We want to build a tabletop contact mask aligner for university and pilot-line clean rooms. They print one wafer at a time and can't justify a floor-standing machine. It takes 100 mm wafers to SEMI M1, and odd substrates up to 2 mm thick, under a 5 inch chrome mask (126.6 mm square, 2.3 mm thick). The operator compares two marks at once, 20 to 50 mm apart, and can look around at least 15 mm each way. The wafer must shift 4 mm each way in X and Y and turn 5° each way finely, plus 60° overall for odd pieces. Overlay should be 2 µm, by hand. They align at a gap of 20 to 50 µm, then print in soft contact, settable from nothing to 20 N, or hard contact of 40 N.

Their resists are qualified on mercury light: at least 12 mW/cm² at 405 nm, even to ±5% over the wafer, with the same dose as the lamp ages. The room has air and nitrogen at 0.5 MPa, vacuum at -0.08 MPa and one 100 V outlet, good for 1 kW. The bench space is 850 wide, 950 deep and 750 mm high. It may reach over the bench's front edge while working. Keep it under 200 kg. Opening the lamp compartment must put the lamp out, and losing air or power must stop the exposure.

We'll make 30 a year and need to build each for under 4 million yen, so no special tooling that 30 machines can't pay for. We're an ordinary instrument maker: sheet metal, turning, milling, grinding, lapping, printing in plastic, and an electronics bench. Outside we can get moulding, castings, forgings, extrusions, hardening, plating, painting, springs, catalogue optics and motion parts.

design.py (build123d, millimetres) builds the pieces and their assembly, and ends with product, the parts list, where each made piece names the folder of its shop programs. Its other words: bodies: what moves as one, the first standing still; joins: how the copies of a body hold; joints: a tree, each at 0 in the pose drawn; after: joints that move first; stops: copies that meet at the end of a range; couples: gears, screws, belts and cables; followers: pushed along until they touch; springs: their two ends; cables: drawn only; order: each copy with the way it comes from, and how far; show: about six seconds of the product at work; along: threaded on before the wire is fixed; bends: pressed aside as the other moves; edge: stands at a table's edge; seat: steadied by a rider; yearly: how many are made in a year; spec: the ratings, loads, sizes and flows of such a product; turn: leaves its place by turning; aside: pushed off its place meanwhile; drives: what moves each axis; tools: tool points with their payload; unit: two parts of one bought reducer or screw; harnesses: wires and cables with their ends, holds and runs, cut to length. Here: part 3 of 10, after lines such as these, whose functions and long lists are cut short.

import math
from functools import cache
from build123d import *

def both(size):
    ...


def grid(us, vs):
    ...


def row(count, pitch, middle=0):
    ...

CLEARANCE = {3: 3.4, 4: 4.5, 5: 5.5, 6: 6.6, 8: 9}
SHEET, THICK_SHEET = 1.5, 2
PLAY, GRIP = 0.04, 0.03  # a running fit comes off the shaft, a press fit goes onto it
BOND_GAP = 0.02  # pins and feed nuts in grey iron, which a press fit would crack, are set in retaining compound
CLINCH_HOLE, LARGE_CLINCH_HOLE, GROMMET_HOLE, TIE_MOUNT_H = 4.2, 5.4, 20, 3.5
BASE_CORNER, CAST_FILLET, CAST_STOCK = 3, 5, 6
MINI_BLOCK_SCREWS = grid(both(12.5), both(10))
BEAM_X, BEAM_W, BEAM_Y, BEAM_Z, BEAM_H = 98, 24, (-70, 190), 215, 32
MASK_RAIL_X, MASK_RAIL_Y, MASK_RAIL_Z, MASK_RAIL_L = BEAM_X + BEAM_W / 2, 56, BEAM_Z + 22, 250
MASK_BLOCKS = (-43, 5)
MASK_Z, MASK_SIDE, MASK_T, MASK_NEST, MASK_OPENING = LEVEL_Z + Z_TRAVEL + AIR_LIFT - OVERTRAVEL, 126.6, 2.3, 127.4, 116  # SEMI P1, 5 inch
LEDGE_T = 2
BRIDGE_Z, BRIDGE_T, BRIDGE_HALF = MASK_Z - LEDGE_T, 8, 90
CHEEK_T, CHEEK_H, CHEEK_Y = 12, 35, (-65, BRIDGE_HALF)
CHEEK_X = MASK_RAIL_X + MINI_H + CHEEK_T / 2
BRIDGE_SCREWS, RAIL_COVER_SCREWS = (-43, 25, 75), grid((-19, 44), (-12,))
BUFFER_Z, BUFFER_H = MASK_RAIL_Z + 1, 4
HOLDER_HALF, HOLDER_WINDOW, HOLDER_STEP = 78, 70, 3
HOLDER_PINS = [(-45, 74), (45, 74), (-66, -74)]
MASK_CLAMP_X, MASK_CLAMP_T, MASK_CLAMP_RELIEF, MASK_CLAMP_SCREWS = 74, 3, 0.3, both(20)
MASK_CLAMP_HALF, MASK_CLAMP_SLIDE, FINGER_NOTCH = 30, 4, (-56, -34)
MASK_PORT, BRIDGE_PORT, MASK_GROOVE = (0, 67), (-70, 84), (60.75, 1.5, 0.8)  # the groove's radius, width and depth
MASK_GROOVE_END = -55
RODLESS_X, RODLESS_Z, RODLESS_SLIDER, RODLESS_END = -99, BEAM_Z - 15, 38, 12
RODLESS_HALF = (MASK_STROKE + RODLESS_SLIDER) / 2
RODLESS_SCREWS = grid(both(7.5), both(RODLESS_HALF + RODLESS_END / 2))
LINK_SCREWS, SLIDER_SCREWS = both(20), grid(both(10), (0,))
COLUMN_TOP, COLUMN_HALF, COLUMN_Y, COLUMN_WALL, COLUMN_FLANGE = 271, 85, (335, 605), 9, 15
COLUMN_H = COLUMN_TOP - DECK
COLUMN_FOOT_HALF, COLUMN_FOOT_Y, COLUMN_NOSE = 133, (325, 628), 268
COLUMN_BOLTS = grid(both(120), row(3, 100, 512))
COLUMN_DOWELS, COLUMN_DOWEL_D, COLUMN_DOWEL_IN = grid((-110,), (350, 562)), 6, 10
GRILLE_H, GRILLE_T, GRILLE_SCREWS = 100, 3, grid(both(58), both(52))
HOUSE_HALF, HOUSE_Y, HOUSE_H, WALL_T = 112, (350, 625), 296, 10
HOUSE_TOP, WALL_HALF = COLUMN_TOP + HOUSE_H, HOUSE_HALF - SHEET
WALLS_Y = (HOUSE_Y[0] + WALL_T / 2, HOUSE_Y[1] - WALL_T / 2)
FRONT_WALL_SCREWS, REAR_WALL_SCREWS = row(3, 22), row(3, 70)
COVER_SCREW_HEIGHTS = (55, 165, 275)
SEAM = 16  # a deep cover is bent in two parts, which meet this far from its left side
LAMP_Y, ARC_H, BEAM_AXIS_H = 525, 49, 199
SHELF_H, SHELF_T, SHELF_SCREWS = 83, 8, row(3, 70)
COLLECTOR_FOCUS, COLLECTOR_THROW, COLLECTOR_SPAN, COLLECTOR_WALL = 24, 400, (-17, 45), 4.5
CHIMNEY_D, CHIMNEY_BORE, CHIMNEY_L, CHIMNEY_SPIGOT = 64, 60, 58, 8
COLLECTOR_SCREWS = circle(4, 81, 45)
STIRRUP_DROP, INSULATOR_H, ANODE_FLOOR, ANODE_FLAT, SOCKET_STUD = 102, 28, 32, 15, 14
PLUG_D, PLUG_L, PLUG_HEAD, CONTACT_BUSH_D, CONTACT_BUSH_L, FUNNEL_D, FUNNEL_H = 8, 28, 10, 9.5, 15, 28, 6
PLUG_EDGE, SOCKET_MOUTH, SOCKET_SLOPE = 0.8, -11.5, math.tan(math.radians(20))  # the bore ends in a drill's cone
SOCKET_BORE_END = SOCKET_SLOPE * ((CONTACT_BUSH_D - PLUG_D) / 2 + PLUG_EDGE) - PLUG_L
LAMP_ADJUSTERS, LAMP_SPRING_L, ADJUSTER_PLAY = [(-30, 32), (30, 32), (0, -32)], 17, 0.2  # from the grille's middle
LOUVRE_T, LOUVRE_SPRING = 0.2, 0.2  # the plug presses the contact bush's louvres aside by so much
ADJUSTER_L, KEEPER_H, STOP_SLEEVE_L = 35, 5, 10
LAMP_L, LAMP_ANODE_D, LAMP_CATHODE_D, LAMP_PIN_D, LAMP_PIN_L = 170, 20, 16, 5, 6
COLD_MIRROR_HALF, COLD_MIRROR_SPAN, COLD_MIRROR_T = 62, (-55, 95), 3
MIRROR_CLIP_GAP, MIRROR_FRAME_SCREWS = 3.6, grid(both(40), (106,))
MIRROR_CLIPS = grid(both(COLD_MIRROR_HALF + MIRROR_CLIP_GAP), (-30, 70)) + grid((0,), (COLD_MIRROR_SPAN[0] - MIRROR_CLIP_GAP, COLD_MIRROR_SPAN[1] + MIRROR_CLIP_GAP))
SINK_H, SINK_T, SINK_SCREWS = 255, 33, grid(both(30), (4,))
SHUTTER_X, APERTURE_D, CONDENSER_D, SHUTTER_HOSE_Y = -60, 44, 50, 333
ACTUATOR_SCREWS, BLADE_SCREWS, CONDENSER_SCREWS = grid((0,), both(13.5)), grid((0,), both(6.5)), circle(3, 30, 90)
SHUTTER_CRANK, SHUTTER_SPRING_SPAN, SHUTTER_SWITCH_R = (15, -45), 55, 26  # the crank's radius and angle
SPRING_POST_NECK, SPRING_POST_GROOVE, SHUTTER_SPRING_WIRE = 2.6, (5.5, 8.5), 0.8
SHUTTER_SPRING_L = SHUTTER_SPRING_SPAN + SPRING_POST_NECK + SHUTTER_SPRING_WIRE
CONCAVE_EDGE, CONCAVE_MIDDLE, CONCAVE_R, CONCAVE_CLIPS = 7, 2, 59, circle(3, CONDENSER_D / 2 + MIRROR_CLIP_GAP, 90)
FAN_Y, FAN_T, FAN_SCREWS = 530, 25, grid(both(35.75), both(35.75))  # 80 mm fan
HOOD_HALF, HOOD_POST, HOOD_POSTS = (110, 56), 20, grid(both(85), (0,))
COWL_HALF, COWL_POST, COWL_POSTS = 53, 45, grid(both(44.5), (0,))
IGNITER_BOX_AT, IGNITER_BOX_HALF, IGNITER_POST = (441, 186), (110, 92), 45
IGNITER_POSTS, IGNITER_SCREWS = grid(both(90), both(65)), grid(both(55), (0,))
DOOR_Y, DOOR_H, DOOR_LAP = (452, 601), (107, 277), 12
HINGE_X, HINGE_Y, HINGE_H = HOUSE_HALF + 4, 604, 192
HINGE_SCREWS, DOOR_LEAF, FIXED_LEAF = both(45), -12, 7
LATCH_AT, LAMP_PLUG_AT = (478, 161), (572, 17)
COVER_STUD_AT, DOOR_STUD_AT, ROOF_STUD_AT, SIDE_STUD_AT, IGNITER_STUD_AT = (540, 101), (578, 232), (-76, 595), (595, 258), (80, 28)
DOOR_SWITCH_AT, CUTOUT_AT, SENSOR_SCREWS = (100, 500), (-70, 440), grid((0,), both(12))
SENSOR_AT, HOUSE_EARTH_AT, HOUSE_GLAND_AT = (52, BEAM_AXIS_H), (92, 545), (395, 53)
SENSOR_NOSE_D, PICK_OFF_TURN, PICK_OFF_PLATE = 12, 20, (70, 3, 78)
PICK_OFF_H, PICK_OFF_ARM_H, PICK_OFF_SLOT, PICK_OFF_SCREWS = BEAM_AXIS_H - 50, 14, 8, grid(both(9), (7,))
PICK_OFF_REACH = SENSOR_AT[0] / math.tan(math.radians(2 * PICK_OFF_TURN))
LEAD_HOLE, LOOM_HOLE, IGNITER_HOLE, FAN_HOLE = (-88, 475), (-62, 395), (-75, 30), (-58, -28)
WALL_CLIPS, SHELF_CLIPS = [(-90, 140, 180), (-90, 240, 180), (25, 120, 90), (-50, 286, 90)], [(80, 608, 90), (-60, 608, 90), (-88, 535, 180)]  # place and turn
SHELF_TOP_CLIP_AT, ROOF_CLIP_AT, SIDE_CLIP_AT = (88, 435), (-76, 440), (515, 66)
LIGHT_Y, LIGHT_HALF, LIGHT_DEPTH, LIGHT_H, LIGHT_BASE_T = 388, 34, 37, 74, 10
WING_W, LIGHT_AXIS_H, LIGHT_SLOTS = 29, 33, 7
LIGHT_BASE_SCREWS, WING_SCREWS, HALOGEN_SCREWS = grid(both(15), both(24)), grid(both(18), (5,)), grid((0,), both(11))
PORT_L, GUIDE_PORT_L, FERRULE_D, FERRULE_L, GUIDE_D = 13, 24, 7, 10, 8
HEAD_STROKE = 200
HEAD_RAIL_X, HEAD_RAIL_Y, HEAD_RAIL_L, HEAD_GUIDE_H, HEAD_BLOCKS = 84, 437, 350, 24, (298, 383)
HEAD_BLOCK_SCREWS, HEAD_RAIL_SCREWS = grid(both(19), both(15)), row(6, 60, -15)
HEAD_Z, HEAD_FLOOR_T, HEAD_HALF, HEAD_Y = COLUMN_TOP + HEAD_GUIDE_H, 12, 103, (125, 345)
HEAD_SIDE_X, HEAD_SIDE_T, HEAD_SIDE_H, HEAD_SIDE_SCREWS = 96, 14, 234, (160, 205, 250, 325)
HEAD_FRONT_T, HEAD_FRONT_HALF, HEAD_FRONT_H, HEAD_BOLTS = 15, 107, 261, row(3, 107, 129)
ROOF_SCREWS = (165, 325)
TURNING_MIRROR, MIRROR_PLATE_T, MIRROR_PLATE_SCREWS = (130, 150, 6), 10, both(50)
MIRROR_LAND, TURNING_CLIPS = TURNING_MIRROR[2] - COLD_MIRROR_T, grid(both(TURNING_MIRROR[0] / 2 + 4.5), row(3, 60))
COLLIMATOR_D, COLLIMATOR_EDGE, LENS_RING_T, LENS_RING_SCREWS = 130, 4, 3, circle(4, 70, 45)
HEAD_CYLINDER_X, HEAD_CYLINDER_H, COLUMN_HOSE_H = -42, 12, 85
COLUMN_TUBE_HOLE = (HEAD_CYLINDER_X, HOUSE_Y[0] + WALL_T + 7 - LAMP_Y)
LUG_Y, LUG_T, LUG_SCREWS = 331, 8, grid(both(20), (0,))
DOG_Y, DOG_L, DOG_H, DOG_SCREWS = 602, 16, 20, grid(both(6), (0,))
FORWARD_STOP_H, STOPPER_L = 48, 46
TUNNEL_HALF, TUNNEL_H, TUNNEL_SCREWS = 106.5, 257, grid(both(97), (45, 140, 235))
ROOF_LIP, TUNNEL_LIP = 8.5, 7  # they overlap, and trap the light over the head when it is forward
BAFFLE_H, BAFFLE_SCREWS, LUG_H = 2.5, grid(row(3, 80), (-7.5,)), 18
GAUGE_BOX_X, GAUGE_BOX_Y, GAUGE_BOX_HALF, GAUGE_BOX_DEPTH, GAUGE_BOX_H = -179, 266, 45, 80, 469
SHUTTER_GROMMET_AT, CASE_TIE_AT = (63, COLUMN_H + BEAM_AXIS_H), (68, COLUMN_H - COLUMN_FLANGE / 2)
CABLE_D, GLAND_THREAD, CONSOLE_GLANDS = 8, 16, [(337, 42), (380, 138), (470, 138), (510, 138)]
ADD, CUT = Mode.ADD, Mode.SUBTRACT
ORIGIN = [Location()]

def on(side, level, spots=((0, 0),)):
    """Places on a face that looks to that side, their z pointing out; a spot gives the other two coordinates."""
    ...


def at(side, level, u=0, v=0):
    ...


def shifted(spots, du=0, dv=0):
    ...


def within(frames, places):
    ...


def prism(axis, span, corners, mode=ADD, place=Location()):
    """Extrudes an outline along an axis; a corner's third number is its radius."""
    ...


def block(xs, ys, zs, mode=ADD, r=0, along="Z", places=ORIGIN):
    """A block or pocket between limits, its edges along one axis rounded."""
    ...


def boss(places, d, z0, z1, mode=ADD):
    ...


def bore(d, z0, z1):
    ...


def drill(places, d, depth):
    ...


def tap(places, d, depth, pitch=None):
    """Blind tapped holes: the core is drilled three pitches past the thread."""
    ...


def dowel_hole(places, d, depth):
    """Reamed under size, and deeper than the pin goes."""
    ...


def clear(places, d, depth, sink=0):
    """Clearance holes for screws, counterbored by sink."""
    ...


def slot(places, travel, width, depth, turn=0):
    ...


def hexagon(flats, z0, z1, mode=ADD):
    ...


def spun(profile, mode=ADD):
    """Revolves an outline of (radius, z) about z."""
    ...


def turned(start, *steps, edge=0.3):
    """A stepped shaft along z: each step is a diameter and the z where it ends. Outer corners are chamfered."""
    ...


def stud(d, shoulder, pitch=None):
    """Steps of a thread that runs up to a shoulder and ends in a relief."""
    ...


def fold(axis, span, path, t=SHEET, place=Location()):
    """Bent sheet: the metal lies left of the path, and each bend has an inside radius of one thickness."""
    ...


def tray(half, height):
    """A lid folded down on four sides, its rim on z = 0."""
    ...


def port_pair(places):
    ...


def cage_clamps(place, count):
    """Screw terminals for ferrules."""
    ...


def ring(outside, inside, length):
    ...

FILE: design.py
def cheek(left):
    """Joins the guide blocks to the bridge, whose underside is z = 0."""
    with BuildPart() as part:
        block(both(CHEEK_T / 2), CHEEK_Y, (-CHEEK_H, 0))
        clear(on("+X", CHEEK_T / 2, [(y + dy, MASK_RAIL_Z - BRIDGE_Z + dz) for y in MASK_BLOCKS for dz, dy in MINI_BLOCK_SCREWS]), 3, CHEEK_T, 4)
        tap(on("+Z", 0, grid((0,), BRIDGE_SCREWS)), 4, 10)
        tap(on("+X", CHEEK_T / 2, RAIL_COVER_SCREWS), 3, 7)
        tap(on("-Y", CHEEK_Y[0], [(0, BUFFER_Z - BRIDGE_Z)]), 4, 10)
        if left:
            mirror(about=Plane.YZ, mode=Mode.REPLACE)
            tap(on("-Z", -CHEEK_H, [(0, MASK_BLOCKS[1] + y) for y in LINK_SCREWS]), 4, 10)
    return part.part


def make_right_cheek():
    return cheek(False)


def make_left_cheek():
    return cheek(True)


def chuck_passage():
    """Nothing that slides over the chuck hangs lower than the mask, so the air lift's drop alone frees the slide."""
    block(both(MASK_OPENING / 2), (-BRIDGE_HALF, 0), (0, HOLDER_STEP), CUT)


def make_bridge():
    with BuildPart() as part:
        edge, inner, half = CHEEK_X + CHEEK_T / 2, MASK_RAIL_X - 24, BRIDGE_HALF
        right = [(inner, -half, 3), (inner, CHEEK_Y[0], 5), (edge, CHEEK_Y[0], 0), (edge, half, 0)]
        prism("Z", (0, BRIDGE_T), right + [(-x, y, r) for x, y, r in right[::-1]])
        chamfer([e for e in part.edges().filter_by(Axis.Y).group_by(Axis.Z)[-1] if abs(e.center().X) > CHEEK_X], 1)
        block(both(HOLDER_WINDOW), both(HOLDER_WINDOW), (0, BRIDGE_T), CUT, r=4)
        block(both(HOLDER_HALF + 0.5), both(HOLDER_HALF + 0.5), (HOLDER_STEP, BRIDGE_T), CUT, r=6)
        chuck_passage()
        dowel_hole(on("+Z", HOLDER_STEP, HOLDER_PINS), 3, HOLDER_STEP)
        drill(on("+Z", BRIDGE_T, [BRIDGE_PORT]), 3, BRIDGE_T)
        drill(on("+Z", HOLDER_STEP, grid(both(MASK_CLAMP_X), MASK_CLAMP_SCREWS)), 3, HOLDER_STEP)
        clear(on("+Z", BRIDGE_T, grid(both(CHEEK_X), BRIDGE_SCREWS)), 4, BRIDGE_T, 4.5)
    return part.part


def make_rail_cover():
    """The origin is on the cheek's outer face, at the middle of its top edge."""
    with BuildPart() as part:
        middle, half = sum(CHEEK_Y) / 2, (CHEEK_Y[1] - CHEEK_Y[0]) / 2
        fold("Y", both(half), [(1, 2 - CHEEK_H), (1, BRIDGE_T + 1), (-28, BRIDGE_T + 1)], 1)
        clear(on("+X", 1, shifted(RAIL_COVER_SCREWS, -middle)), 3, 1)
    return part.part


def make_mask_holder():
    """Mask nest for a 5 inch plate: a thin ledge with a suction groove on three sides, open toward the chuck."""
    with BuildPart() as part:
        nest, (groove, width, depth) = MASK_NEST / 2, MASK_GROOVE
        block(both(HOLDER_WINDOW - 0.5), both(HOLDER_WINDOW - 0.5), (0, HOLDER_STEP), r=4)
        block(both(HOLDER_HALF), both(HOLDER_HALF), (HOLDER_STEP, BRIDGE_T), r=6)
        block(both(nest), both(nest), (LEDGE_T, BRIDGE_T), CUT)
        drill(on("+Z", BRIDGE_T, grid(both(nest - 1.5), both(nest - 1.5))), 6, BRIDGE_T - LEDGE_T)
        bore(MASK_OPENING, 0, LEDGE_T)
        block(both(nest + MASK_CLAMP_SLIDE), both(MASK_CLAMP_HALF + 2), (LEDGE_T + MASK_T - 0.3, BRIDGE_T), CUT, r=2)  # takes the clamps' noses when they are slid back
        block(both(MASK_CLAMP_X), FINGER_NOTCH, (LEDGE_T, BRIDGE_T), CUT, r=6)  # finger and thumb take the mask by its edges
        chuck_passage()
        with BuildSketch(Plane.XY.offset(LEDGE_T)):
            with BuildLine() as path:
                CenterArc((0, 0), groove, 0, 180)
                for x in both(groove):
                    Line((x, 0), (x, MASK_GROOVE_END))
            SlotArc(path.wire(), width)
        extrude(amount=-depth, mode=CUT)
        drill(on("+Z", BRIDGE_T, [MASK_PORT]), 3, 4)
        drill(on("+Z", BRIDGE_T, [MASK_PORT]), 2.5, BRIDGE_T - 0.9)
        drill(on("+Y", HOLDER_WINDOW, [(0, LEDGE_T / 2)]), 0.95, HOLDER_WINDOW - groove)  # a pressed ball stops its mouth
        drill(on("+Z", BRIDGE_T, HOLDER_PINS), 3.05, BRIDGE_T)
        clear(on("+Z", BRIDGE_T, grid(both(MASK_CLAMP_X), MASK_CLAMP_SCREWS)), 3, BRIDGE_T)
    return part.part


def make_mask_clamp():
    """A strap on its heel and its nose, which bears on a mask of any thickness within the standard. With its nuts eased, it slides back clear of the mask."""
    with BuildPart() as part:
        nose, drop, heel = MASK_SIDE / 2 - MASK_CLAMP_X, LEDGE_T + MASK_T - BRIDGE_T, 2.5
        prism("Y", both(MASK_CLAMP_HALF), [(7, 0), (7, MASK_CLAMP_T), (nose - 3, MASK_CLAMP_T), (nose - 3, drop), (nose, drop), (nose, MASK_CLAMP_RELIEF), (heel, MASK_CLAMP_RELIEF), (heel, 0)])
        slot(on("+Z", MASK_CLAMP_T, grid((-MASK_CLAMP_SLIDE / 2,), MASK_CLAMP_SCREWS)), MASK_CLAMP_SLIDE, CLEARANCE[3], MASK_CLAMP_T)
    return part.part


def make_thumb_nut():
    """DIN 466. It runs on a steel screw that stands locked in the bridge, head below."""
    with BuildPart() as part:
        turned(0, (6, 3.9), (12, 6.9))
        bore(3, 0, 6.9)
    return part.part


RODLESS_PORTS = at("+Y", RODLESS_HALF + RODLESS_END, 0, -2)


def make_rodless_tube():
    """Both ports are at the rear end."""
    with BuildPart() as part:
        boss(on("+Y", 0), 11, -RODLESS_HALF, RODLESS_HALF)
        block(both(11), (RODLESS_HALF, RODLESS_HALF + RODLESS_END), (-10, BEAM_Z - RODLESS_Z), places=[Rot(0, 0, 0), Rot(0, 0, 180)])
        clear(on("-Z", -10, RODLESS_SCREWS), 3, 25)
        port_pair([RODLESS_PORTS])
    return part.part


def make_rodless_slider():
    with BuildPart() as part:
        block(both(12), both(RODLESS_SLIDER / 2), both(12), r=2, along="Y")
        drill(on("+Y", RODLESS_SLIDER / 2), 11.1, RODLESS_SLIDER)
        drill(on("-X", -12, SLIDER_SCREWS), 3, 5.5)
    return part.part


def make_mask_link():
    """From the left cheek down to the slider, whose axis is at z = 0."""
    with BuildPart() as part:
        half, top, reach = CHEEK_T / 2, BRIDGE_Z - CHEEK_H - RODLESS_Z, CHEEK_X + RODLESS_X - 12
        prism("Y", both(26), [(-half, -7), (reach, -7), (reach, 7), (half, 7), (half, top), (-half, top)])
        clear(on("-X", -half, SLIDER_SCREWS), 3, reach + half, 6.5)
        clear(on("-Z", -7, grid((0,), LINK_SCREWS)), 4, top + 7)
    return part.part


# Column and lamp house


def column_casting(stock=0):
    """Hollow iron casting, open below; the origin is under the lamp."""
    with BuildPart() as part:
        front, back = [y - LAMP_Y for y in COLUMN_Y]
        nose, under, inner, top = COLUMN_NOSE - LAMP_Y, COLUMN_H - COLUMN_FLANGE, COLUMN_HALF - COLUMN_WALL, COLUMN_H + stock
        block(both(COLUMN_FOOT_HALF), [y - LAMP_Y for y in COLUMN_FOOT_Y], (-stock, COLUMN_FLANGE), r=6)
        block(both(COLUMN_HALF), (front, back), (0, COLUMN_H), r=16)
        block(both(HOUSE_HALF), (nose, HOUSE_Y[1] - LAMP_Y), (under, top), r=3)
        roots = [wire for face in part.faces().filter_by(Plane.XY) for wire in face.inner_wires()]
        fillet([edge for wire in roots for edge in wire.edges()], CAST_FILLET)
        for x in both(50):
            prism("X", (x - 4, x + 4), [(nose + 12, under), (front + 1, under), (front + 1, under - 70)])
        block(both(inner), (front + COLUMN_WALL, back - COLUMN_WALL), (-stock, under), CUT, r=7)
        block(both(50), both(55), (under, top), CUT, r=12)
        block(both(48), (back - 20, back), (GRILLE_H - 45, GRILLE_H + 45), CUT, r=12, along="Y")
        drill(on("-Y", front, [(HEAD_CYLINDER_X + 10, COLUMN_HOSE_H)]), 32, COLUMN_WALL)  # for the head cylinder's tubes
    return part.part


CASE_TIE_SEAT = at("-X", -HOUSE_HALF, GAUGE_BOX_Y + CASE_TIE_AT[0] - LAMP_Y, CASE_TIE_AT[1])


def make_column():
    with BuildPart() as part:
        add(column_casting())
        tap([CASE_TIE_SEAT], 4, 13)
        drill(on("+Y", COLUMN_Y[1] - LAMP_Y, shifted(GRILLE_SCREWS, 0, GRILLE_H)), 4, COLUMN_WALL)
        drill(on("+Z", COLUMN_H, [COLUMN_TUBE_HOLE]), 14, COLUMN_FLANGE)
        clear(on("+Z", COLUMN_FLANGE, shifted(COLUMN_BOLTS, 0, -LAMP_Y)), 8, COLUMN_FLANGE)
        drill(on("+Z", COLUMN_FLANGE, shifted(COLUMN_DOWELS, 0, -LAMP_Y)), COLUMN_DOWEL_D + BOND_GAP, COLUMN_FLANGE)
        tap(on("-Y", COLUMN_NOSE - LAMP_Y, shifted(BAFFLE_SCREWS, 0, COLUMN_H)), 4, 8)
        walls = grid(FRONT_WALL_SCREWS, WALLS_Y[:1]) + grid(REAR_WALL_SCREWS, WALLS_Y[1:])
        clear(on("+Z", COLUMN_H, shifted(walls, 0, -LAMP_Y)), 5, COLUMN_FLANGE)
        guides = on("+Z", COLUMN_H, shifted(grid(both(HEAD_RAIL_X), HEAD_BLOCKS), 0, -LAMP_Y))
        tap(within(guides, on("+Z", 0, HEAD_BLOCK_SCREWS)), 4, 9)
    return part.part


def make_grille():
    """Air inlet; it carries the lamp's mount on three adjusting screws."""
    with BuildPart() as part:
        block(both(66), (0, GRILLE_T), both(60), r=4, along="Y")
        slot(on("+Y", GRILLE_T, [(x, 0) for x in row(9, 10) if x not in dict(LAMP_ADJUSTERS)]), 70, 5, GRILLE_T, 90)
        slot(on("+Y", GRILLE_T, [(x, -math.copysign(7, z)) for x, z in LAMP_ADJUSTERS]), 56, 5, GRILLE_T, 90)
        clear(on("+Y", GRILLE_T, GRILLE_SCREWS + LAMP_ADJUSTERS), 4, GRILLE_T)
    return part.part


def house_wall(foot_screws, outside):
    prism("Y", both(WALL_T / 2), [(-WALL_HALF, 0), (WALL_HALF, 0), (WALL_HALF, HOUSE_H - SHEET, 2), (-WALL_HALF, HOUSE_H - SHEET, 2)])
    tap(on("-Z", 0, grid(foot_screws, (0,))), 5, 12)
    tap(on("+X", WALL_HALF, grid((0,), COVER_SCREW_HEIGHTS)) + on("-X", -WALL_HALF, grid((0,), COVER_SCREW_HEIGHTS)), 4, 8)
    clear(on(*outside, grid(SHELF_SCREWS, (SHELF_H + SHELF_T / 2,))), 4, WALL_T, 4.5)


WALL_CLIP_SEATS = [at("+Y", WALL_T / 2, x, h) * Rot(0, 0, turn) for x, h, turn in WALL_CLIPS]
SHELF_CLIP_SEATS = [at("-Z", 0, x, y - LAMP_Y) * Rot(0, 0, turn) for x, y, turn in SHELF_CLIPS]
SHELF_LEAD_SEAT = at("-Z", 0, -61, 451 - LAMP_Y) * Rot(0, 0, -70)
SENSOR_SEAT = at("+Y", WALL_T / 2, *SENSOR_AT) * Rot(0, 0, 90)
CONCAVE_SEAT = at("+Y", WALL_T / 2, 0, BEAM_AXIS_H)
SHUTTER_SEAT = at("+Y", WALL_T / 2, SHUTTER_X, BEAM_AXIS_H)
SHUTTER_SWITCH_SEAT = SHUTTER_SEAT * Pos(0, -SHUTTER_SWITCH_R) * Rot(0, 0, 90)
CRANK = Pos(*polar(*SHUTTER_CRANK))
SPRING_ANCHOR_SEAT = SHUTTER_SEAT * CRANK * Pos(0, -SHUTTER_SPRING_SPAN)


def make_front_wall():
    with BuildPart() as part:
        face = -WALL_T / 2
        house_wall(FRONT_WALL_SCREWS, ("-Y", face))
        block((58, HOUSE_HALF + 10), both(WALL_T), (-10, HEAD_GUIDE_H + HEAD_FLOOR_T + 1.5), CUT, r=5, along="Y", places=[Rot(0, 0, 0), Rot(0, 0, 180)])
        beam = on("-Y", face, [(0, BEAM_AXIS_H)])
        drill(beam, APERTURE_D, WALL_T)
        drill(beam, CONDENSER_D + 0.2, 3)
        drill([CONCAVE_SEAT], CONDENSER_D + 0.2, CONCAVE_EDGE - COLD_MIRROR_T)
        drill(within(beam, on("+Z", 0, CONDENSER_SCREWS)) + within([CONCAVE_SEAT], on("+Z", 0, CONCAVE_CLIPS)), 3, WALL_T)
        drill(on("-Y", face, [(SHUTTER_X, BEAM_AXIS_H)]), 12.1, WALL_T)
        clear(on("+Y", -face, shifted(ACTUATOR_SCREWS, SHUTTER_X, BEAM_AXIS_H)), 3, WALL_T, 3.5)
        clear(on("+Y", -face, shifted(TUNNEL_SCREWS, 0, HEAD_GUIDE_H)), 3, WALL_T, 3.5)
        drill(on("-Y", face, [(HEAD_CYLINDER_X, HEAD_CYLINDER_H)]), 16, WALL_T)
        drill(on("-Y", face, [(-HEAD_CYLINDER_X, HEAD_CYLINDER_H), (HEAD_RAIL_X, FORWARD_STOP_H)]), 10, WALL_T)
        drill([*WALL_CLIP_SEATS, SPRING_ANCHOR_SEAT] + within([SENSOR_SEAT, SHUTTER_SWITCH_SEAT], on("+Z", 0, SENSOR_SCREWS)), 3, WALL_T)
        drill([SENSOR_SEAT], SENSOR_NOSE_D + 0.1, WALL_T)
        clear(on("+Y", -face, shifted(PICK_OFF_SCREWS, 0, PICK_OFF_H)), 3, WALL_T, 3.5)
    return part.part


def make_rear_wall():
    with BuildPart() as part:
        face = WALL_T / 2
        house_wall(REAR_WALL_SCREWS, ("+Y", face))
        clear(on("+Y", face, MIRROR_FRAME_SCREWS + shifted(SINK_SCREWS, 0, SINK_H)), 4, WALL_T, 4.5)
        tail = on("-Y", -face, [(HEAD_CYLINDER_X, HEAD_CYLINDER_H)])  # the head cylinder's end cap shuts the light off
        drill(tail, 16.5, WALL_T)
        drill(tail, 20.5, 2)
    return part.part

def make_shelf():
    """Carries the collector; the origin is on the lamp's axis."""
    with BuildPart() as part:
        front, back = HOUSE_Y[0] + WALL_T - LAMP_Y, HOUSE_Y[1] - WALL_T - LAMP_Y
        block(both(WALL_HALF - 1), (front, back), (0, SHELF_T))
        bore(152, 0, SHELF_T)
        drill(on("+Z", SHELF_T, shifted([LEAD_HOLE], 0, -LAMP_Y)), 24, SHELF_T)
        block(both(18), both(12), (0, SHELF_T), CUT, r=4, places=[Pos(LOOM_HOLE[0], LOOM_HOLE[1] - LAMP_Y)])  # passes the loom with its switches
        drill(on("+Z", SHELF_T, shifted([HOUSE_EARTH_AT], 0, -LAMP_Y)), 4, SHELF_T)
        block((WALL_HALF - 9, HOUSE_HALF + 5), both(18), (0, SHELF_T), CUT, r=4, places=[Pos(0, LAMP_PLUG_AT[0] - LAMP_Y)])  # passes the connector and its leads
        ends = grid(SHELF_SCREWS, (SHELF_T / 2,))
        tap(on("-Y", front, ends) + on("+Y", back, ends), 4, 8)
        guards = [spot for x, y in (DOOR_SWITCH_AT, CUTOUT_AT) for spot in shifted(SENSOR_SCREWS, x, y - LAMP_Y)]
        drill(on("+Z", SHELF_T, COLLECTOR_SCREWS + guards + shifted([SHELF_TOP_CLIP_AT], 0, -LAMP_Y)) + [*SHELF_CLIP_SEATS, SHELF_LEAD_SEAT], 3, SHELF_T)
    return part.part


def make_collector():
    """An ellipsoid with the arc, at the origin, in one focus. Its beam just fills the concave lens, which makes it parallel for the condenser."""
    with BuildPart() as part:
        centre, (low, high) = COLLECTOR_THROW / 2, COLLECTOR_SPAN
        major, seat = centre + COLLECTOR_FOCUS, SHELF_H + SHELF_T - ARC_H
        minor, spigot, foot = math.sqrt(major**2 - centre**2), CHIMNEY_BORE / 2 + GRIP, low - CHIMNEY_SPIGOT

        def radius(z):
            return minor * math.sqrt(1 - ((z - centre) / major) ** 2)

        back = [(radius(z) + COLLECTOR_WALL, z) for z in row(5, 12, 12)]
        with BuildSketch(Plane.XZ):
            Polygon((radius(low), foot), (spigot, foot), (spigot, low), (CHIMNEY_D / 2, low), *back, (75.5, seat), (86, seat), (86, high), (radius(low), high), align=None)
            with Locations((0, centre)):
                Ellipse(major, minor, rotation=90, mode=CUT)
        revolve(axis=Axis.Z)
        clear(on("+Z", high, COLLECTOR_SCREWS), 3, high - seat)
    return part.part


def make_chimney():
    """Leads the cooling air along the anode, and keeps the arc's light off the grille, the head cylinder and the hoses."""
    with BuildPart() as part:
        turned(-CHIMNEY_L, (CHIMNEY_D, 0))
        bore(CHIMNEY_BORE, -CHIMNEY_L, 0)
    return part.part


def make_stirrup():
    """Its tongue carries the lamp's foot. The upper screws swing the arc sideways, the lower one lowers it, and all three draw it back."""
    with BuildPart() as part:
        face, under, middle = COLUMN_Y[1] - LAMP_SPRING_L - LAMP_Y, -STIRRUP_DROP - THICK_SHEET, GRILLE_H - COLUMN_H
        right = [(20, -42, 4), (38, -24, 4), (38, 40, 4), (20, 40, 4), (20, under - middle - 4, 1)]
        prism("Y", (face - THICK_SHEET, face), right + [(-x, z, r) for x, z, r in right[::-1]], place=Pos(0, 0, middle))
        fold("X", both(16), [(-16, under), (face - THICK_SHEET, under), (face - THICK_SHEET, under - 6)], THICK_SHEET)
        drill(on("+Y", face, shifted(LAMP_ADJUSTERS, 0, middle)), LARGE_CLINCH_HOLE, THICK_SHEET)
        clear(on("+Z", -STIRRUP_DROP), 6, THICK_SHEET)
    return part.part


def make_lamp_spring():
    return ring(11, 8.6, LAMP_SPRING_L)


def make_keeper_nut():
    """Self-locking, and set in locking compound. One keeps an adjusting screw in the grille, free to turn and tilt; another on its tip ends its travel."""
    with BuildPart() as part:
        hexagon(7, 0, 3.2)
        boss(ORIGIN, 6.6, 3.2, KEEPER_H)
        bore(4, 0, KEEPER_H)
    return part.part


def make_insulator():
    with BuildPart() as part:
        turned(0, (25, 9), (20, 19), (25, INSULATOR_H), edge=1)
        drill([at("-Z", 0), at("+Z", INSULATOR_H)], 6, 11)
    return part.part


ANODE_TERMINAL = at("-X", -ANODE_FLAT, 0, 12 - ANODE_FLOOR) * Rot(0, 0, -90)


def make_lamp_socket():
    """The lamp is pushed in from the door and pulled out, without turning; a funnel leads its plug through the contact bush, to seat in the bore's cone. z = 0 is the lamp's shoulder."""
    with BuildPart() as part:
        radius, top = CONTACT_BUSH_D / 2, SOCKET_MOUTH + FUNNEL_H
        turned(-ANODE_FLOOR - SOCKET_STUD, *stud(6, -ANODE_FLOOR), (FUNNEL_D + 5, top))
        spun([(0, SOCKET_BORE_END - SOCKET_SLOPE * radius), (radius, SOCKET_BORE_END), (radius, SOCKET_MOUTH), (FUNNEL_D / 2, top), (0, top)], CUT)
        block((-FUNNEL_D, -ANODE_FLAT), both(15), (-ANODE_FLOOR, 0), CUT)
        tap([ANODE_TERMINAL], 4, 5.5)
    return part.part


def make_contact_bush():
    """Two collars guide the plug, and the eight louvres between them grip it: it takes about 20 N to pull."""
    with BuildPart() as part:
        inner, outer, collar, middle = (PLUG_D + PLAY) / 2, (CONTACT_BUSH_D + GRIP) / 2, 2.5, CONTACT_BUSH_L / 2
        bow = [(inner, CONTACT_BUSH_L - collar), (PLUG_D / 2 - LOUVRE_SPRING, middle), (inner, collar)]
        back = [(radius + LOUVRE_T, z) for radius, z in reversed(bow)]
        spun([(inner, 0), (outer, 0), (outer, collar), *back, (outer, CONTACT_BUSH_L - collar), (outer, CONTACT_BUSH_L), (outer - 0.1, CONTACT_BUSH_L), (inner, CONTACT_BUSH_L - 1), *bow])
        block((0, outer), both(0.4), (collar, CONTACT_BUSH_L - collar), CUT, places=[Rot(0, 0, 45 * k) for k in range(8)])
    return part.part


def make_lamp_plug():
    """Screwed onto the lamp's pin at the bench, with a spanner against its anode base, so that no torque passes through the quartz."""
    with BuildPart() as part:
        turned(-PLUG_L, (PLUG_D, -PLUG_HEAD), (12, 0), edge=PLUG_EDGE)
        block(both(5), both(6), (-PLUG_L, 0), Mode.INTERSECT)
        tap(ORIGIN, LAMP_PIN_D, LAMP_PIN_L + 1.2)
    return part.part


def make_anode_base():
    with BuildPart() as part:
        turned(-LAMP_PIN_L, (LAMP_PIN_D, 0), (LAMP_ANODE_D, 28))
    return part.part


def make_lamp_bulb():
    """The arc is at the origin."""
    with BuildPart() as part:
        boss(ORIGIN, 12, 28 - LAMP_L / 2, LAMP_L / 2 - 25)
        Sphere(15)
    return part.part


def make_cathode_clamp():
    with BuildPart() as part:
        turned(-16, (26, -6), (20, -3), (28, -1), (20, 2), (28, 4), (20, 10))
        bore(LAMP_CATHODE_D + 0.05, -16, 0)
        drill(on("+X", 13, [(0, -11)]), 4, 13)
        tap(on("+Z", 10), 4, 5.5)  # for the lead's ring
    return part.part


COLD_MIRROR_TILT = Rot(-45, 0, 0)


def make_mirror_frame():
    """The origin is where the beam meets the cold mirror."""
    with BuildPart() as part:
        wall, (start, end) = HOUSE_Y[1] - WALL_T - LAMP_Y, COLD_MIRROR_SPAN
        under = THICK_SHEET * math.sqrt(2)
        fold("X", both(74), [(-46, 46 - under), (76, -76 - under), (wall - THICK_SHEET, -76 - under), (wall - THICK_SHEET, -102)], THICK_SHEET)
        block(both(COLD_MIRROR_HALF - 4), (start + 4, end - 4), (-3, 1), CUT, r=12, places=[COLD_MIRROR_TILT])
        drill(within([COLD_MIRROR_TILT], on("+Z", 0, MIRROR_CLIPS)), CLINCH_HOLE, THICK_SHEET)
        drill(on("+Y", wall, shifted(MIRROR_FRAME_SCREWS, 0, -BEAM_AXIS_H)), LARGE_CLINCH_HOLE, THICK_SHEET)
    return part.part


def make_mirror_clip():
    with BuildPart() as part:
        turned(0, (7, COLD_MIRROR_T), (14, COLD_MIRROR_T + 2))
        bore(CLEARANCE[3], 0, COLD_MIRROR_T + 2)
    return part.part


def make_heat_sink():
    """Takes the light that the cold mirror lets through."""
    with BuildPart() as part:
        block(both(46), (-135, 0), (0, 8))
        block(both(1), (-135, 0), (8, SINK_T), places=on("+Z", 0, grid(row(10, 10), (0,))))
        tap(on("+Y", 0, SINK_SCREWS), 4, 8)
    return part.part


def make_condenser():
    """Each pair of lenslets lights the whole field, which evens out the collector's hollow beam."""
    with BuildPart() as part:
        turned(-3, (APERTURE_D - 1, 0), (CONDENSER_D, 3), (APERTURE_D - 1, 8.5), edge=0)  # lenslets at a pitch of 2 on both faces
    return part.part


def make_concave_lens():
    """Brings the collector's cone of 12 degrees within the 7 degrees that the lenslets take; z = 0 is its flat face."""
    with BuildPart() as part:
        boss(ORIGIN, CONDENSER_D, -CONCAVE_EDGE, 0)
        with Locations((0, 0, -CONCAVE_MIDDLE - CONCAVE_R)):
            Sphere(CONCAVE_R, mode=CUT)
    return part.part


def make_condenser_ring():
    with BuildPart() as part:
        boss(ORIGIN, 68, 0, LENS_RING_T)
        bore(CONDENSER_D - 2.5, 0, LENS_RING_T)
        clear(on("+Z", LENS_RING_T, CONDENSER_SCREWS), 3, LENS_RING_T)
    return part.part


SHUTTER_PORTS = at("-X", -17, 0, -15) * Rot(0, 0, 90)


def make_shutter_actuator():
    """Air only opens the shutter; the second port breathes."""
    with BuildPart() as part:
        turned(-20, (34, 0), (12, 4))
        port_pair([SHUTTER_PORTS])
        bore(5.05, -15, 4)
        drill(on("+Z", 0, ACTUATOR_SCREWS), 3, 7)
    return part.part


def make_shutter_shaft():
    with BuildPart() as part:
        turned(-15, (5, 19))
        block((-3, -2), both(3), (9, 19), CUT)
    return part.part


def make_shutter_hub():
    """Its set screw, on the shaft's flat, and the blade's screws are set in thread-locking compound."""
    with BuildPart() as part:
        turned(0, (20, 9))
        bore(5, 0, 9)
        drill(on("+Z", 9, BLADE_SCREWS), 3, 9)
        drill(on("-X", -10, [(0, 4.5)]), 3, 10)
    return part.part


def make_shutter_blade():
    """Its flag leaves the switch before the blade uncovers the aperture."""
    with BuildPart() as part:
        reach, half, tip = -SHUTTER_X, APERTURE_D / 2 + 6, -SHUTTER_SWITCH_R - 7
        flag = [(-2, -11, 2), (-2, tip, 2), (10, tip, 4), (10, -21, 4), (20, -11, 4)]
        prism("Z", (0, 1), [(-11, -11, 6), *flag, (reach - half, -11, 4), (reach - half, -half, 10), (reach + half, -half, 20), (reach + half, half, 20), (reach - half, half, 10), (reach - half, 11, 4), (-11, 11, 6)])
        clear(on("+Z", 1, [*BLADE_SCREWS, polar(*SHUTTER_CRANK)]), 3, 1)
    return part.part


def make_spring_post():
    with BuildPart() as part:
        low, high = SPRING_POST_GROOVE
        turned(-5, (3, 0), (4, low), (SPRING_POST_NECK, high), (4, high + 1.5))
        hexagon(5.5, 0, 1.8)
    return part.part


def make_shutter_spring():
    """Hooked on two posts. Without air or current it shuts the blade, and holds it shut with 0.1 N m."""
    return ring(9, 9 - 2 * SHUTTER_SPRING_WIRE, SHUTTER_SPRING_L)


def make_lamp_cover():
    """Top and right side; the origin is on the lamp's axis, level with the column's top."""
    with BuildPart() as part:
        fold("Y", [y - LAMP_Y for y in HOUSE_Y], [(HOUSE_HALF, 0), (HOUSE_HALF, HOUSE_H), (SEAM - HOUSE_HALF, HOUSE_H)])
        clear(on("+X", HOUSE_HALF, shifted(grid(WALLS_Y, COVER_SCREW_HEIGHTS), -LAMP_Y)), 4, SHEET)
        block((WALL_HALF, HOUSE_HALF), (DOOR_Y[0] + DOOR_LAP - LAMP_Y, DOOR_Y[1] - 4 - LAMP_Y), (DOOR_H[0] + DOOR_LAP, DOOR_H[1] - DOOR_LAP), CUT, r=5, along="X")
        drill(on("+X", HOUSE_HALF, [(HINGE_Y + FIXED_LEAF - LAMP_Y, HINGE_H + z) for z in HINGE_SCREWS]), CLINCH_HOLE, SHEET)
        drill(on("+X", HOUSE_HALF, shifted([LAMP_PLUG_AT], -LAMP_Y)), 20.2, SHEET)
        drill(on("+X", HOUSE_HALF, shifted([COVER_STUD_AT], -LAMP_Y)) + on("+Z", HOUSE_H, shifted([ROOF_STUD_AT], 0, -LAMP_Y)), 4, SHEET)
        drill(on("+Z", HOUSE_H, shifted([ROOF_CLIP_AT], 0, -LAMP_Y)), 3, SHEET)
        drill(on("+Z", HOUSE_H, [(0, FAN_Y - LAMP_Y)]), 76, SHEET)
        drill(on("+Z", HOUSE_H, shifted(FAN_SCREWS + HOOD_POSTS + COWL_POSTS, 0, FAN_Y - LAMP_Y) + shifted(LIGHT_BASE_SCREWS, 0, LIGHT_Y - LAMP_Y)), CLINCH_HOLE, SHEET)
        drill(on("+Z", HOUSE_H, [(0, LIGHT_Y + 26 - LAMP_Y)]), 14, SHEET)  # the light base's smaller hole keeps the leads off this edge
        drill(on("+Z", HOUSE_H, shifted([FAN_HOLE], 0, FAN_Y - LAMP_Y)), 10, SHEET)
    return part.part


def make_lamp_side():
    """The left side carries the igniter."""
    with BuildPart() as part:
        igniter = on("-X", -HOUSE_HALF, shifted([IGNITER_BOX_AT], -LAMP_Y))
        fold("Y", [y - LAMP_Y for y in HOUSE_Y], [(SEAM - 0.2 - HOUSE_HALF, HOUSE_H), (-HOUSE_HALF, HOUSE_H), (-HOUSE_HALF, 0)])
        clear(on("-X", -HOUSE_HALF, shifted(grid(WALLS_Y, COVER_SCREW_HEIGHTS), -LAMP_Y)), 4, SHEET)
        drill(within(igniter, on("+Z", 0, IGNITER_POSTS + IGNITER_SCREWS)), CLINCH_HOLE, SHEET)
        drill(within(igniter, on("+Z", 0, [IGNITER_HOLE])), GROMMET_HOLE, SHEET)
        drill(within(igniter, on("+Z", 0, [IGNITER_STUD_AT])) + on("-X", -HOUSE_HALF, shifted([SIDE_STUD_AT], -LAMP_Y)), 4, SHEET)
        drill(on("-X", -HOUSE_HALF, shifted([SIDE_CLIP_AT], -LAMP_Y)), 3, SHEET)
        drill(on("-X", -HOUSE_HALF, shifted([HOUSE_GLAND_AT], -LAMP_Y)), GLAND_THREAD + 0.2, SHEET)
    return part.part


def make_lamp_door():
    """The origin is on its inner face, beside the middle of the hinge."""
    with BuildPart() as part:
        block((0, SHEET), [y - HINGE_Y for y in DOOR_Y], [h - HINGE_H for h in DOOR_H], r=4, along="X")
        drill(on("+X", SHEET, grid((DOOR_LEAF,), HINGE_SCREWS)), CLINCH_HOLE, SHEET)
        drill(on("+X", SHEET, shifted([LATCH_AT], -HINGE_Y, -HINGE_H)), 12.1, SHEET)
        drill(on("+X", SHEET, shifted([DOOR_STUD_AT], -HINGE_Y, -HINGE_H)), 4, SHEET)
    return part.part


def hinge_leaf(seat, screws, knuckles):
    way = math.copysign(1, screws)
    block((seat, seat + 1.5), (3.2 * way, screws + 3.5 * way), both(60))
    for z0, z1 in knuckles:
        boss(ORIGIN, 6, z0, z1)
        block((seat, seat + 2), (0, 3.2 * way), (z0, z1))
    clear(on("+X", seat + 1.5, grid((screws,), HINGE_SCREWS)), 3, 1.5)


def make_fixed_leaf():
    with BuildPart() as part:
        hinge_leaf(HOUSE_HALF - HINGE_X, FIXED_LEAF, [(-60, -30), (30, 60)])
        boss(ORIGIN, 3, -30, 30)
    return part.part


def make_door_leaf():
    with BuildPart() as part:
        hinge_leaf(HOUSE_HALF + SHEET - HINGE_X, DOOR_LEAF, [(-29.95, 29.95)])
        bore(3.06, -30, 30)
    return part.part


def make_latch_body():
    with BuildPart() as part:
        turned(-5, (12, 0), (20, 2))
        bore(6.06, -5, 2)
    return part.part


def make_latch_knob():
    with BuildPart() as part:
        turned(-5.05, (6, 2.02), (14, 4))
        block(both(11), both(1.5), (4, 11), r=2, along="Y")
        bore(3, -5.05, 1)
    return part.part


def make_latch_cam():
    with BuildPart() as part:
        block(both(5), (-24, 5), (-7, -5.05), r=2)
        block(both(4), (-23, -16), (-7, -2 * SHEET))
        bore(CLEARANCE[3], -7, -5)
    return part.part


def make_lamp_connector():
    """An angled round connector; the cable leaves downward, along its x."""
    with BuildPart() as part:
        turned(-SHEET - 5, (20, 0), (26, 7), (22, 19), edge=1)
        boss([at("+X", 0, 0, 8)], 13, 0, 27)
    return part.part


def sensor_foot():
    block(both(5), both(16), (0, 2), r=3)
    clear(on("+Z", 2, SENSOR_SCREWS), 3, 2)


DOOR_SWITCH_LEADS = at("-Y", -8, 0, 18)


def make_door_switch():
    with BuildPart() as part:
        sensor_foot()
        block(both(7), both(8), (0, 46), r=1)
        boss([at("+X", 0, 0, 38)], 5, 0, HOUSE_HALF - DOOR_SWITCH_AT[0])
    return part.part


@cache
def round_sensor(height):
    with BuildPart() as part:
        sensor_foot()
        turned(0, (16, height), edge=1)
    return part.part


def make_light_sensor():
    """Its nose looks out through the front wall, at the pick-off plate, so it sees only light that has passed shutter and condenser."""
    with BuildPart() as part:
        add(round_sensor(22))
        boss(ORIGIN, SENSOR_NOSE_D, -WALL_T, 0)
    return part.part


PICK_OFF_SEAT = Pos(0, -PICK_OFF_REACH, PICK_OFF_ARM_H - PICK_OFF_SLOT) * Rot(0, 0, -PICK_OFF_TURN)


def make_pick_off_arm():
    """Holds a quartz plate across the whole beam, which turns a hundredth of it to the light sensor; y = 0 is the front wall's face."""
    with BuildPart() as part:
        block(both(15), (-PICK_OFF_REACH - 12, 0), (0, PICK_OFF_ARM_H))
        block(both(PICK_OFF_PLATE[0] / 2), both(PICK_OFF_PLATE[1] / 2 + 0.1), (0, PICK_OFF_SLOT), CUT, places=[PICK_OFF_SEAT])
        tap(on("+Y", 0, PICK_OFF_SCREWS), 3, 11)
    return part.part


def make_fan():
    with BuildPart() as part:
        block(both(40), both(40), (0, FAN_T), r=4)
        bore(76, 0, FAN_T)
        boss(ORIGIN, 32, 0.5, FAN_T)
        block((0, 39), both(1.5), (FAN_T - 3, FAN_T), places=[Rot(0, 0, 90 * k) for k in range(4)])
        block((12, 35), both(8), both(0.5), places=[Pos(0, 0, FAN_T / 2) * Rot(0, 0, 360 * k / 7) * Rot(35, 0, 0) for k in range(7)])
        clear(on("+Z", FAN_T, FAN_SCREWS), 3, FAN_T)
    return part.part


def make_hood():
    """Surrounds the fan, and lets a part of its air out at the back."""
    with BuildPart() as part:
        tray(HOOD_HALF, HOOD_POST + SHEET)
        block(both(COWL_HALF - 2), both(42), (HOOD_POST, HOOD_POST + SHEET), CUT, r=3)
        clear(on("+Z", HOOD_POST + SHEET, HOOD_POSTS), 3, SHEET)
        slot(on("+Y", HOOD_HALF[1], grid(row(4, 52), (9,))), 36, 11, SHEET)
    return part.part


def make_fan_cowl():
    """Light trap well clear of the fan's outlet, open at the back; it stands on the hood."""
    with BuildPart() as part:
        half, foot, top, corner = COWL_HALF, HOOD_POST + SHEET, COWL_POST + SHEET, 2 * SHEET
        fold("Y", (corner - half, half), [(half, foot), (half, top), (-half, top), (-half, foot)])
        fold("X", both(half - corner), [(0, top), (-half, top), (-half, foot)])
        clear(on("+Z", top, COWL_POSTS), 3, SHEET)
    return part.part


def make_igniter_box():
    with BuildPart() as part:
        tray(IGNITER_BOX_HALF, IGNITER_POST + SHEET)
        clear(on("+Z", IGNITER_POST + SHEET, IGNITER_POSTS), 3, SHEET)
        drill(on("+Z", IGNITER_POST + SHEET, [IGNITER_STUD_AT]), 4, SHEET)
    return part.part


def flanged_unit(half, height, flange, screws, d):
    """A bought case on a foot plate."""
    block(both(half[0]), both(half[1]), (0, height), r=2)
    block(both(flange[0]), both(flange[1]), (0, 2), r=2)
    clear(on("+Z", 2, screws), d, 2)


IGNITER_INPUT, IGNITER_OUTPUTS = at("-X", -48, -5, 26) * Rot(0, 0, 90), on("-X", -48, grid((18, 32), (26,)))


def make_igniter():
    with BuildPart() as part:
        flanged_unit((48, 40), 38, (61, 40), IGNITER_SCREWS, 3)
        cage_clamps(IGNITER_INPUT, 2)
        boss(IGNITER_OUTPUTS, 9, 0, 3)
    return part.part


# Illuminator: one halogen lamp feeds both light guides


def make_light_base():
    with BuildPart() as part:
        depth = LIGHT_DEPTH - SHEET
        block(both(LIGHT_HALF), both(depth), (0, LIGHT_BASE_T))
        clear(on("+Z", LIGHT_BASE_T, LIGHT_BASE_SCREWS), 3, LIGHT_BASE_T)
        drill(on("+Z", LIGHT_BASE_T, HALOGEN_SCREWS), 3, LIGHT_BASE_T)
        drill(on("+Z", LIGHT_BASE_T, [(0, 26)]), 10, LIGHT_BASE_T)
        tap(on("+X", LIGHT_HALF, WING_SCREWS) + on("-X", -LIGHT_HALF, WING_SCREWS), 3, 7)
        tap(on("-Y", -depth, [(0, LIGHT_BASE_T / 2)]) + on("+Y", depth, grid(both(24), (LIGHT_BASE_T / 2,))), 4, 8)
    return part.part


def make_light_wing():
    """x = 0 is its seat on the base."""
    with BuildPart() as part:
        prism("Y", both(32), [(0, 0), (WING_W, 0), (WING_W, 56), (0, LIGHT_H - 4)])
        port = on("+X", WING_W, [(0, LIGHT_AXIS_H)])
        drill(port, 14, WING_W)
        tap(port, 16, 8, 1)
        drill(on("-X", 0, [(0, LIGHT_AXIS_H)]), 20.1, 10)
        clear(on("+X", WING_W, WING_SCREWS), 3, WING_W, 15)
    return part.part


def make_light_cover():
    with BuildPart() as part:
        fold("X", both(LIGHT_HALF - 0.2), [(LIGHT_DEPTH, 0.5), (LIGHT_DEPTH, LIGHT_H), (-LIGHT_DEPTH, LIGHT_H), (-LIGHT_DEPTH, 0.5)])
        slots = row(LIGHT_SLOTS, 6.4)
        slot(on("-Y", -LIGHT_DEPTH, grid(slots, (50,))), 23, 3.6, 2 * LIGHT_DEPTH, 90)
        slot(on("+Z", LIGHT_H, grid(slots, (0,))), 36, 3.6, SHEET, 90)
        clear(on("-Y", -LIGHT_DEPTH, [(0, LIGHT_BASE_T / 2)]) + on("+Y", LIGHT_DEPTH, grid(both(24), (LIGHT_BASE_T / 2,))), 4, SHEET)
    return part.part


def make_light_port():
    with BuildPart() as part:
        turned(-7, *stud(16, 0, 1), (22, 9), (14, PORT_L), edge=0.6)
        bore(FERRULE_D + 0.05, -7, PORT_L)
        drill(on("+Y", 11, [(0, 4.5)]), 3, 11)
    return part.part


def make_ferrule():
    with BuildPart() as part:
        turned(-16, (FERRULE_D, 0), (GUIDE_D + 2, FERRULE_L))
    return part.part


def make_halogen_socket():
    with BuildPart() as part:
        block(both(6), both(15), (0, 3), r=4)
        boss(ORIGIN, 15, 0, 9)
        clear(on("+Z", 3, HALOGEN_SCREWS), 3, 3)
    return part.part


def make_halogen_bulb():
    with BuildPart() as part:
        boss(ORIGIN, 11, 0, 28)
        fillet(part.edges().sort_by(Axis.Z)[-1], 5)
    return part.part


# Mirror head: a drawer that brings the beam over the mask; y = 0 is its lens's axis


def make_head_rail():
    """Size 15 profile rail, tapped from its seat; z = 0 is the blocks' seat."""
    with BuildPart() as part:
        block(both(7.5), both(HEAD_RAIL_L / 2), (HEAD_GUIDE_H - 15, HEAD_GUIDE_H))
        block(both(1.5), both(HEAD_RAIL_L / 2), (13, 17), CUT, places=on("+Z", 0, grid(both(7.5), (0,))))
        drill(on("+Z", HEAD_GUIDE_H, grid((0,), HEAD_RAIL_SCREWS)), 4, 9)
    return part.part


def make_head_block():
    with BuildPart() as part:
        block(both(17), both(28), (0, 19.3))
        block(both(23.5), both(19.5), (0, 8))
        block(both(7.53), both(28), (8.5, HEAD_GUIDE_H), CUT)
        block(both(1.47), both(28), (13.03, 16.97), places=on("+Z", 0, grid(both(7.5), (0,))))
        clear(on("+Z", 20, HEAD_BLOCK_SCREWS), 4, 20, 12)
    return part.part


def make_head_floor():
    """Two tails reach back over the rails, on either side of the lamp."""
    with BuildPart() as part:
        front, back = [y - HEAD_STROKE for y in HEAD_Y]
        rail, thick = HEAD_RAIL_Y - HEAD_STROKE, HEAD_FLOOR_T
        tail = rail + HEAD_RAIL_L / 2
        right = [(HEAD_HALF, front, 0), (HEAD_HALF, back, 0), (HEAD_RAIL_X + 12, back, 5), (HEAD_RAIL_X + 12, tail, 0), (HEAD_RAIL_X - 12, tail, 0), (HEAD_RAIL_X - 12, back, 5)]
        prism("Z", (0, thick), right + [(-x, y, r) for x, y, r in right[::-1]])
        bore(COLLIMATOR_D - 8, 0, thick)
        bore(COLLIMATOR_D + 0.2, thick - COLLIMATOR_EDGE, thick)
        tap(on("+Z", thick, LENS_RING_SCREWS), 3, 7)
        clear(on("+Z", thick, shifted(grid(both(HEAD_RAIL_X), HEAD_RAIL_SCREWS), 0, rail) + shifted(LUG_SCREWS, 0, LUG_Y - HEAD_STROKE)), 4, thick, 4)
        clear(on("-Z", 0, shifted(grid(both(HEAD_SIDE_X), HEAD_SIDE_SCREWS), 0, -HEAD_STROKE)), 5, thick, 5.5)
        drill(on("+Z", thick, shifted(DOG_SCREWS, HEAD_RAIL_X, DOG_Y - HEAD_STROKE)), 5, thick)
    return part.part


TURNING_MIRROR_TILT = Rot(45, 0, 0)
MIRROR_PLATE_PLACE = TURNING_MIRROR_TILT * Pos(0, 0, TURNING_MIRROR[2])


def head_side(left):
    """z = 0 is the floor's top."""
    with BuildPart() as part:
        front, back = [y - HEAD_STROKE for y in HEAD_Y]
        beam = Pos(0, 0, BEAM_AXIS_H - HEAD_GUIDE_H - HEAD_FLOOR_T)
        block(both(HEAD_SIDE_T / 2), (front, back), (0, HEAD_SIDE_H))
        tap(on("-Z", 0, shifted(grid((0,), HEAD_SIDE_SCREWS), 0, -HEAD_STROKE)), 5, 11)
        tap(on("+Z", HEAD_SIDE_H, shifted(grid((0,), ROOF_SCREWS), 0, -HEAD_STROKE)), 3, 7)
        tap(on("-Y", front, shifted(grid((0,), HEAD_BOLTS), 0, -HEAD_FLOOR_T)), 8, 16)
        clear(within([beam * MIRROR_PLATE_PLACE], on("+X", HEAD_SIDE_T / 2, grid(MIRROR_PLATE_SCREWS, (MIRROR_PLATE_T / 2,)))), 4, HEAD_SIDE_T, 5)
        if left:
            mirror(about=Plane.YZ, mode=Mode.REPLACE)
            block(both(HEAD_SIDE_T), (SHUTTER_HOSE_Y - HEAD_STROKE - 12, back + 10), both(16), CUT, r=5, along="X", places=[beam])  # clears the shutter's tube
    return part.part


def make_right_head_side():
    return head_side(False)


def make_left_head_side():
    return head_side(True)


def make_mirror_plate():
    """The turning mirror is bedded in silicone, and clips on the two lands keep it from falling."""
    with BuildPart() as part:
        half, screws = HEAD_SIDE_X - HEAD_SIDE_T / 2, grid(MIRROR_PLATE_SCREWS, (MIRROR_PLATE_T / 2,))
        block(both(half), both(TURNING_MIRROR[1] / 2), (-MIRROR_LAND, MIRROR_PLATE_T))
        block(both(TURNING_MIRROR[0] / 2 + 0.5), both(TURNING_MIRROR[1]), (-MIRROR_LAND, 0), CUT)
        tap(on("-Z", -MIRROR_LAND, TURNING_CLIPS), 3, 5)
        tap(on("+X", half, screws) + on("-X", -half, screws), 4, 9)
    return part.part


def make_head_roof():
    with BuildPart() as part:
        front, back = [y - HEAD_STROKE for y in HEAD_Y]
        fold("X", both(HEAD_HALF), [(front, 0), (back, 0), (back, ROOF_LIP)])
        clear(on("+Z", SHEET, shifted(grid(both(HEAD_SIDE_X), ROOF_SCREWS), 0, -HEAD_STROKE)), 3, SHEET)
    return part.part


def make_lens_ring():
    with BuildPart() as part:
        boss(ORIGIN, 148, 0, LENS_RING_T)
        bore(COLLIMATOR_D - 6, 0, LENS_RING_T)
        clear(on("+Z", LENS_RING_T, LENS_RING_SCREWS), 3, LENS_RING_T)
    return part.part


REED_CLIP_SEATS = [at("-Y", 0, -99, 36) * Rot(0, 0, 90), at("-Y", 0, -30, 40)]
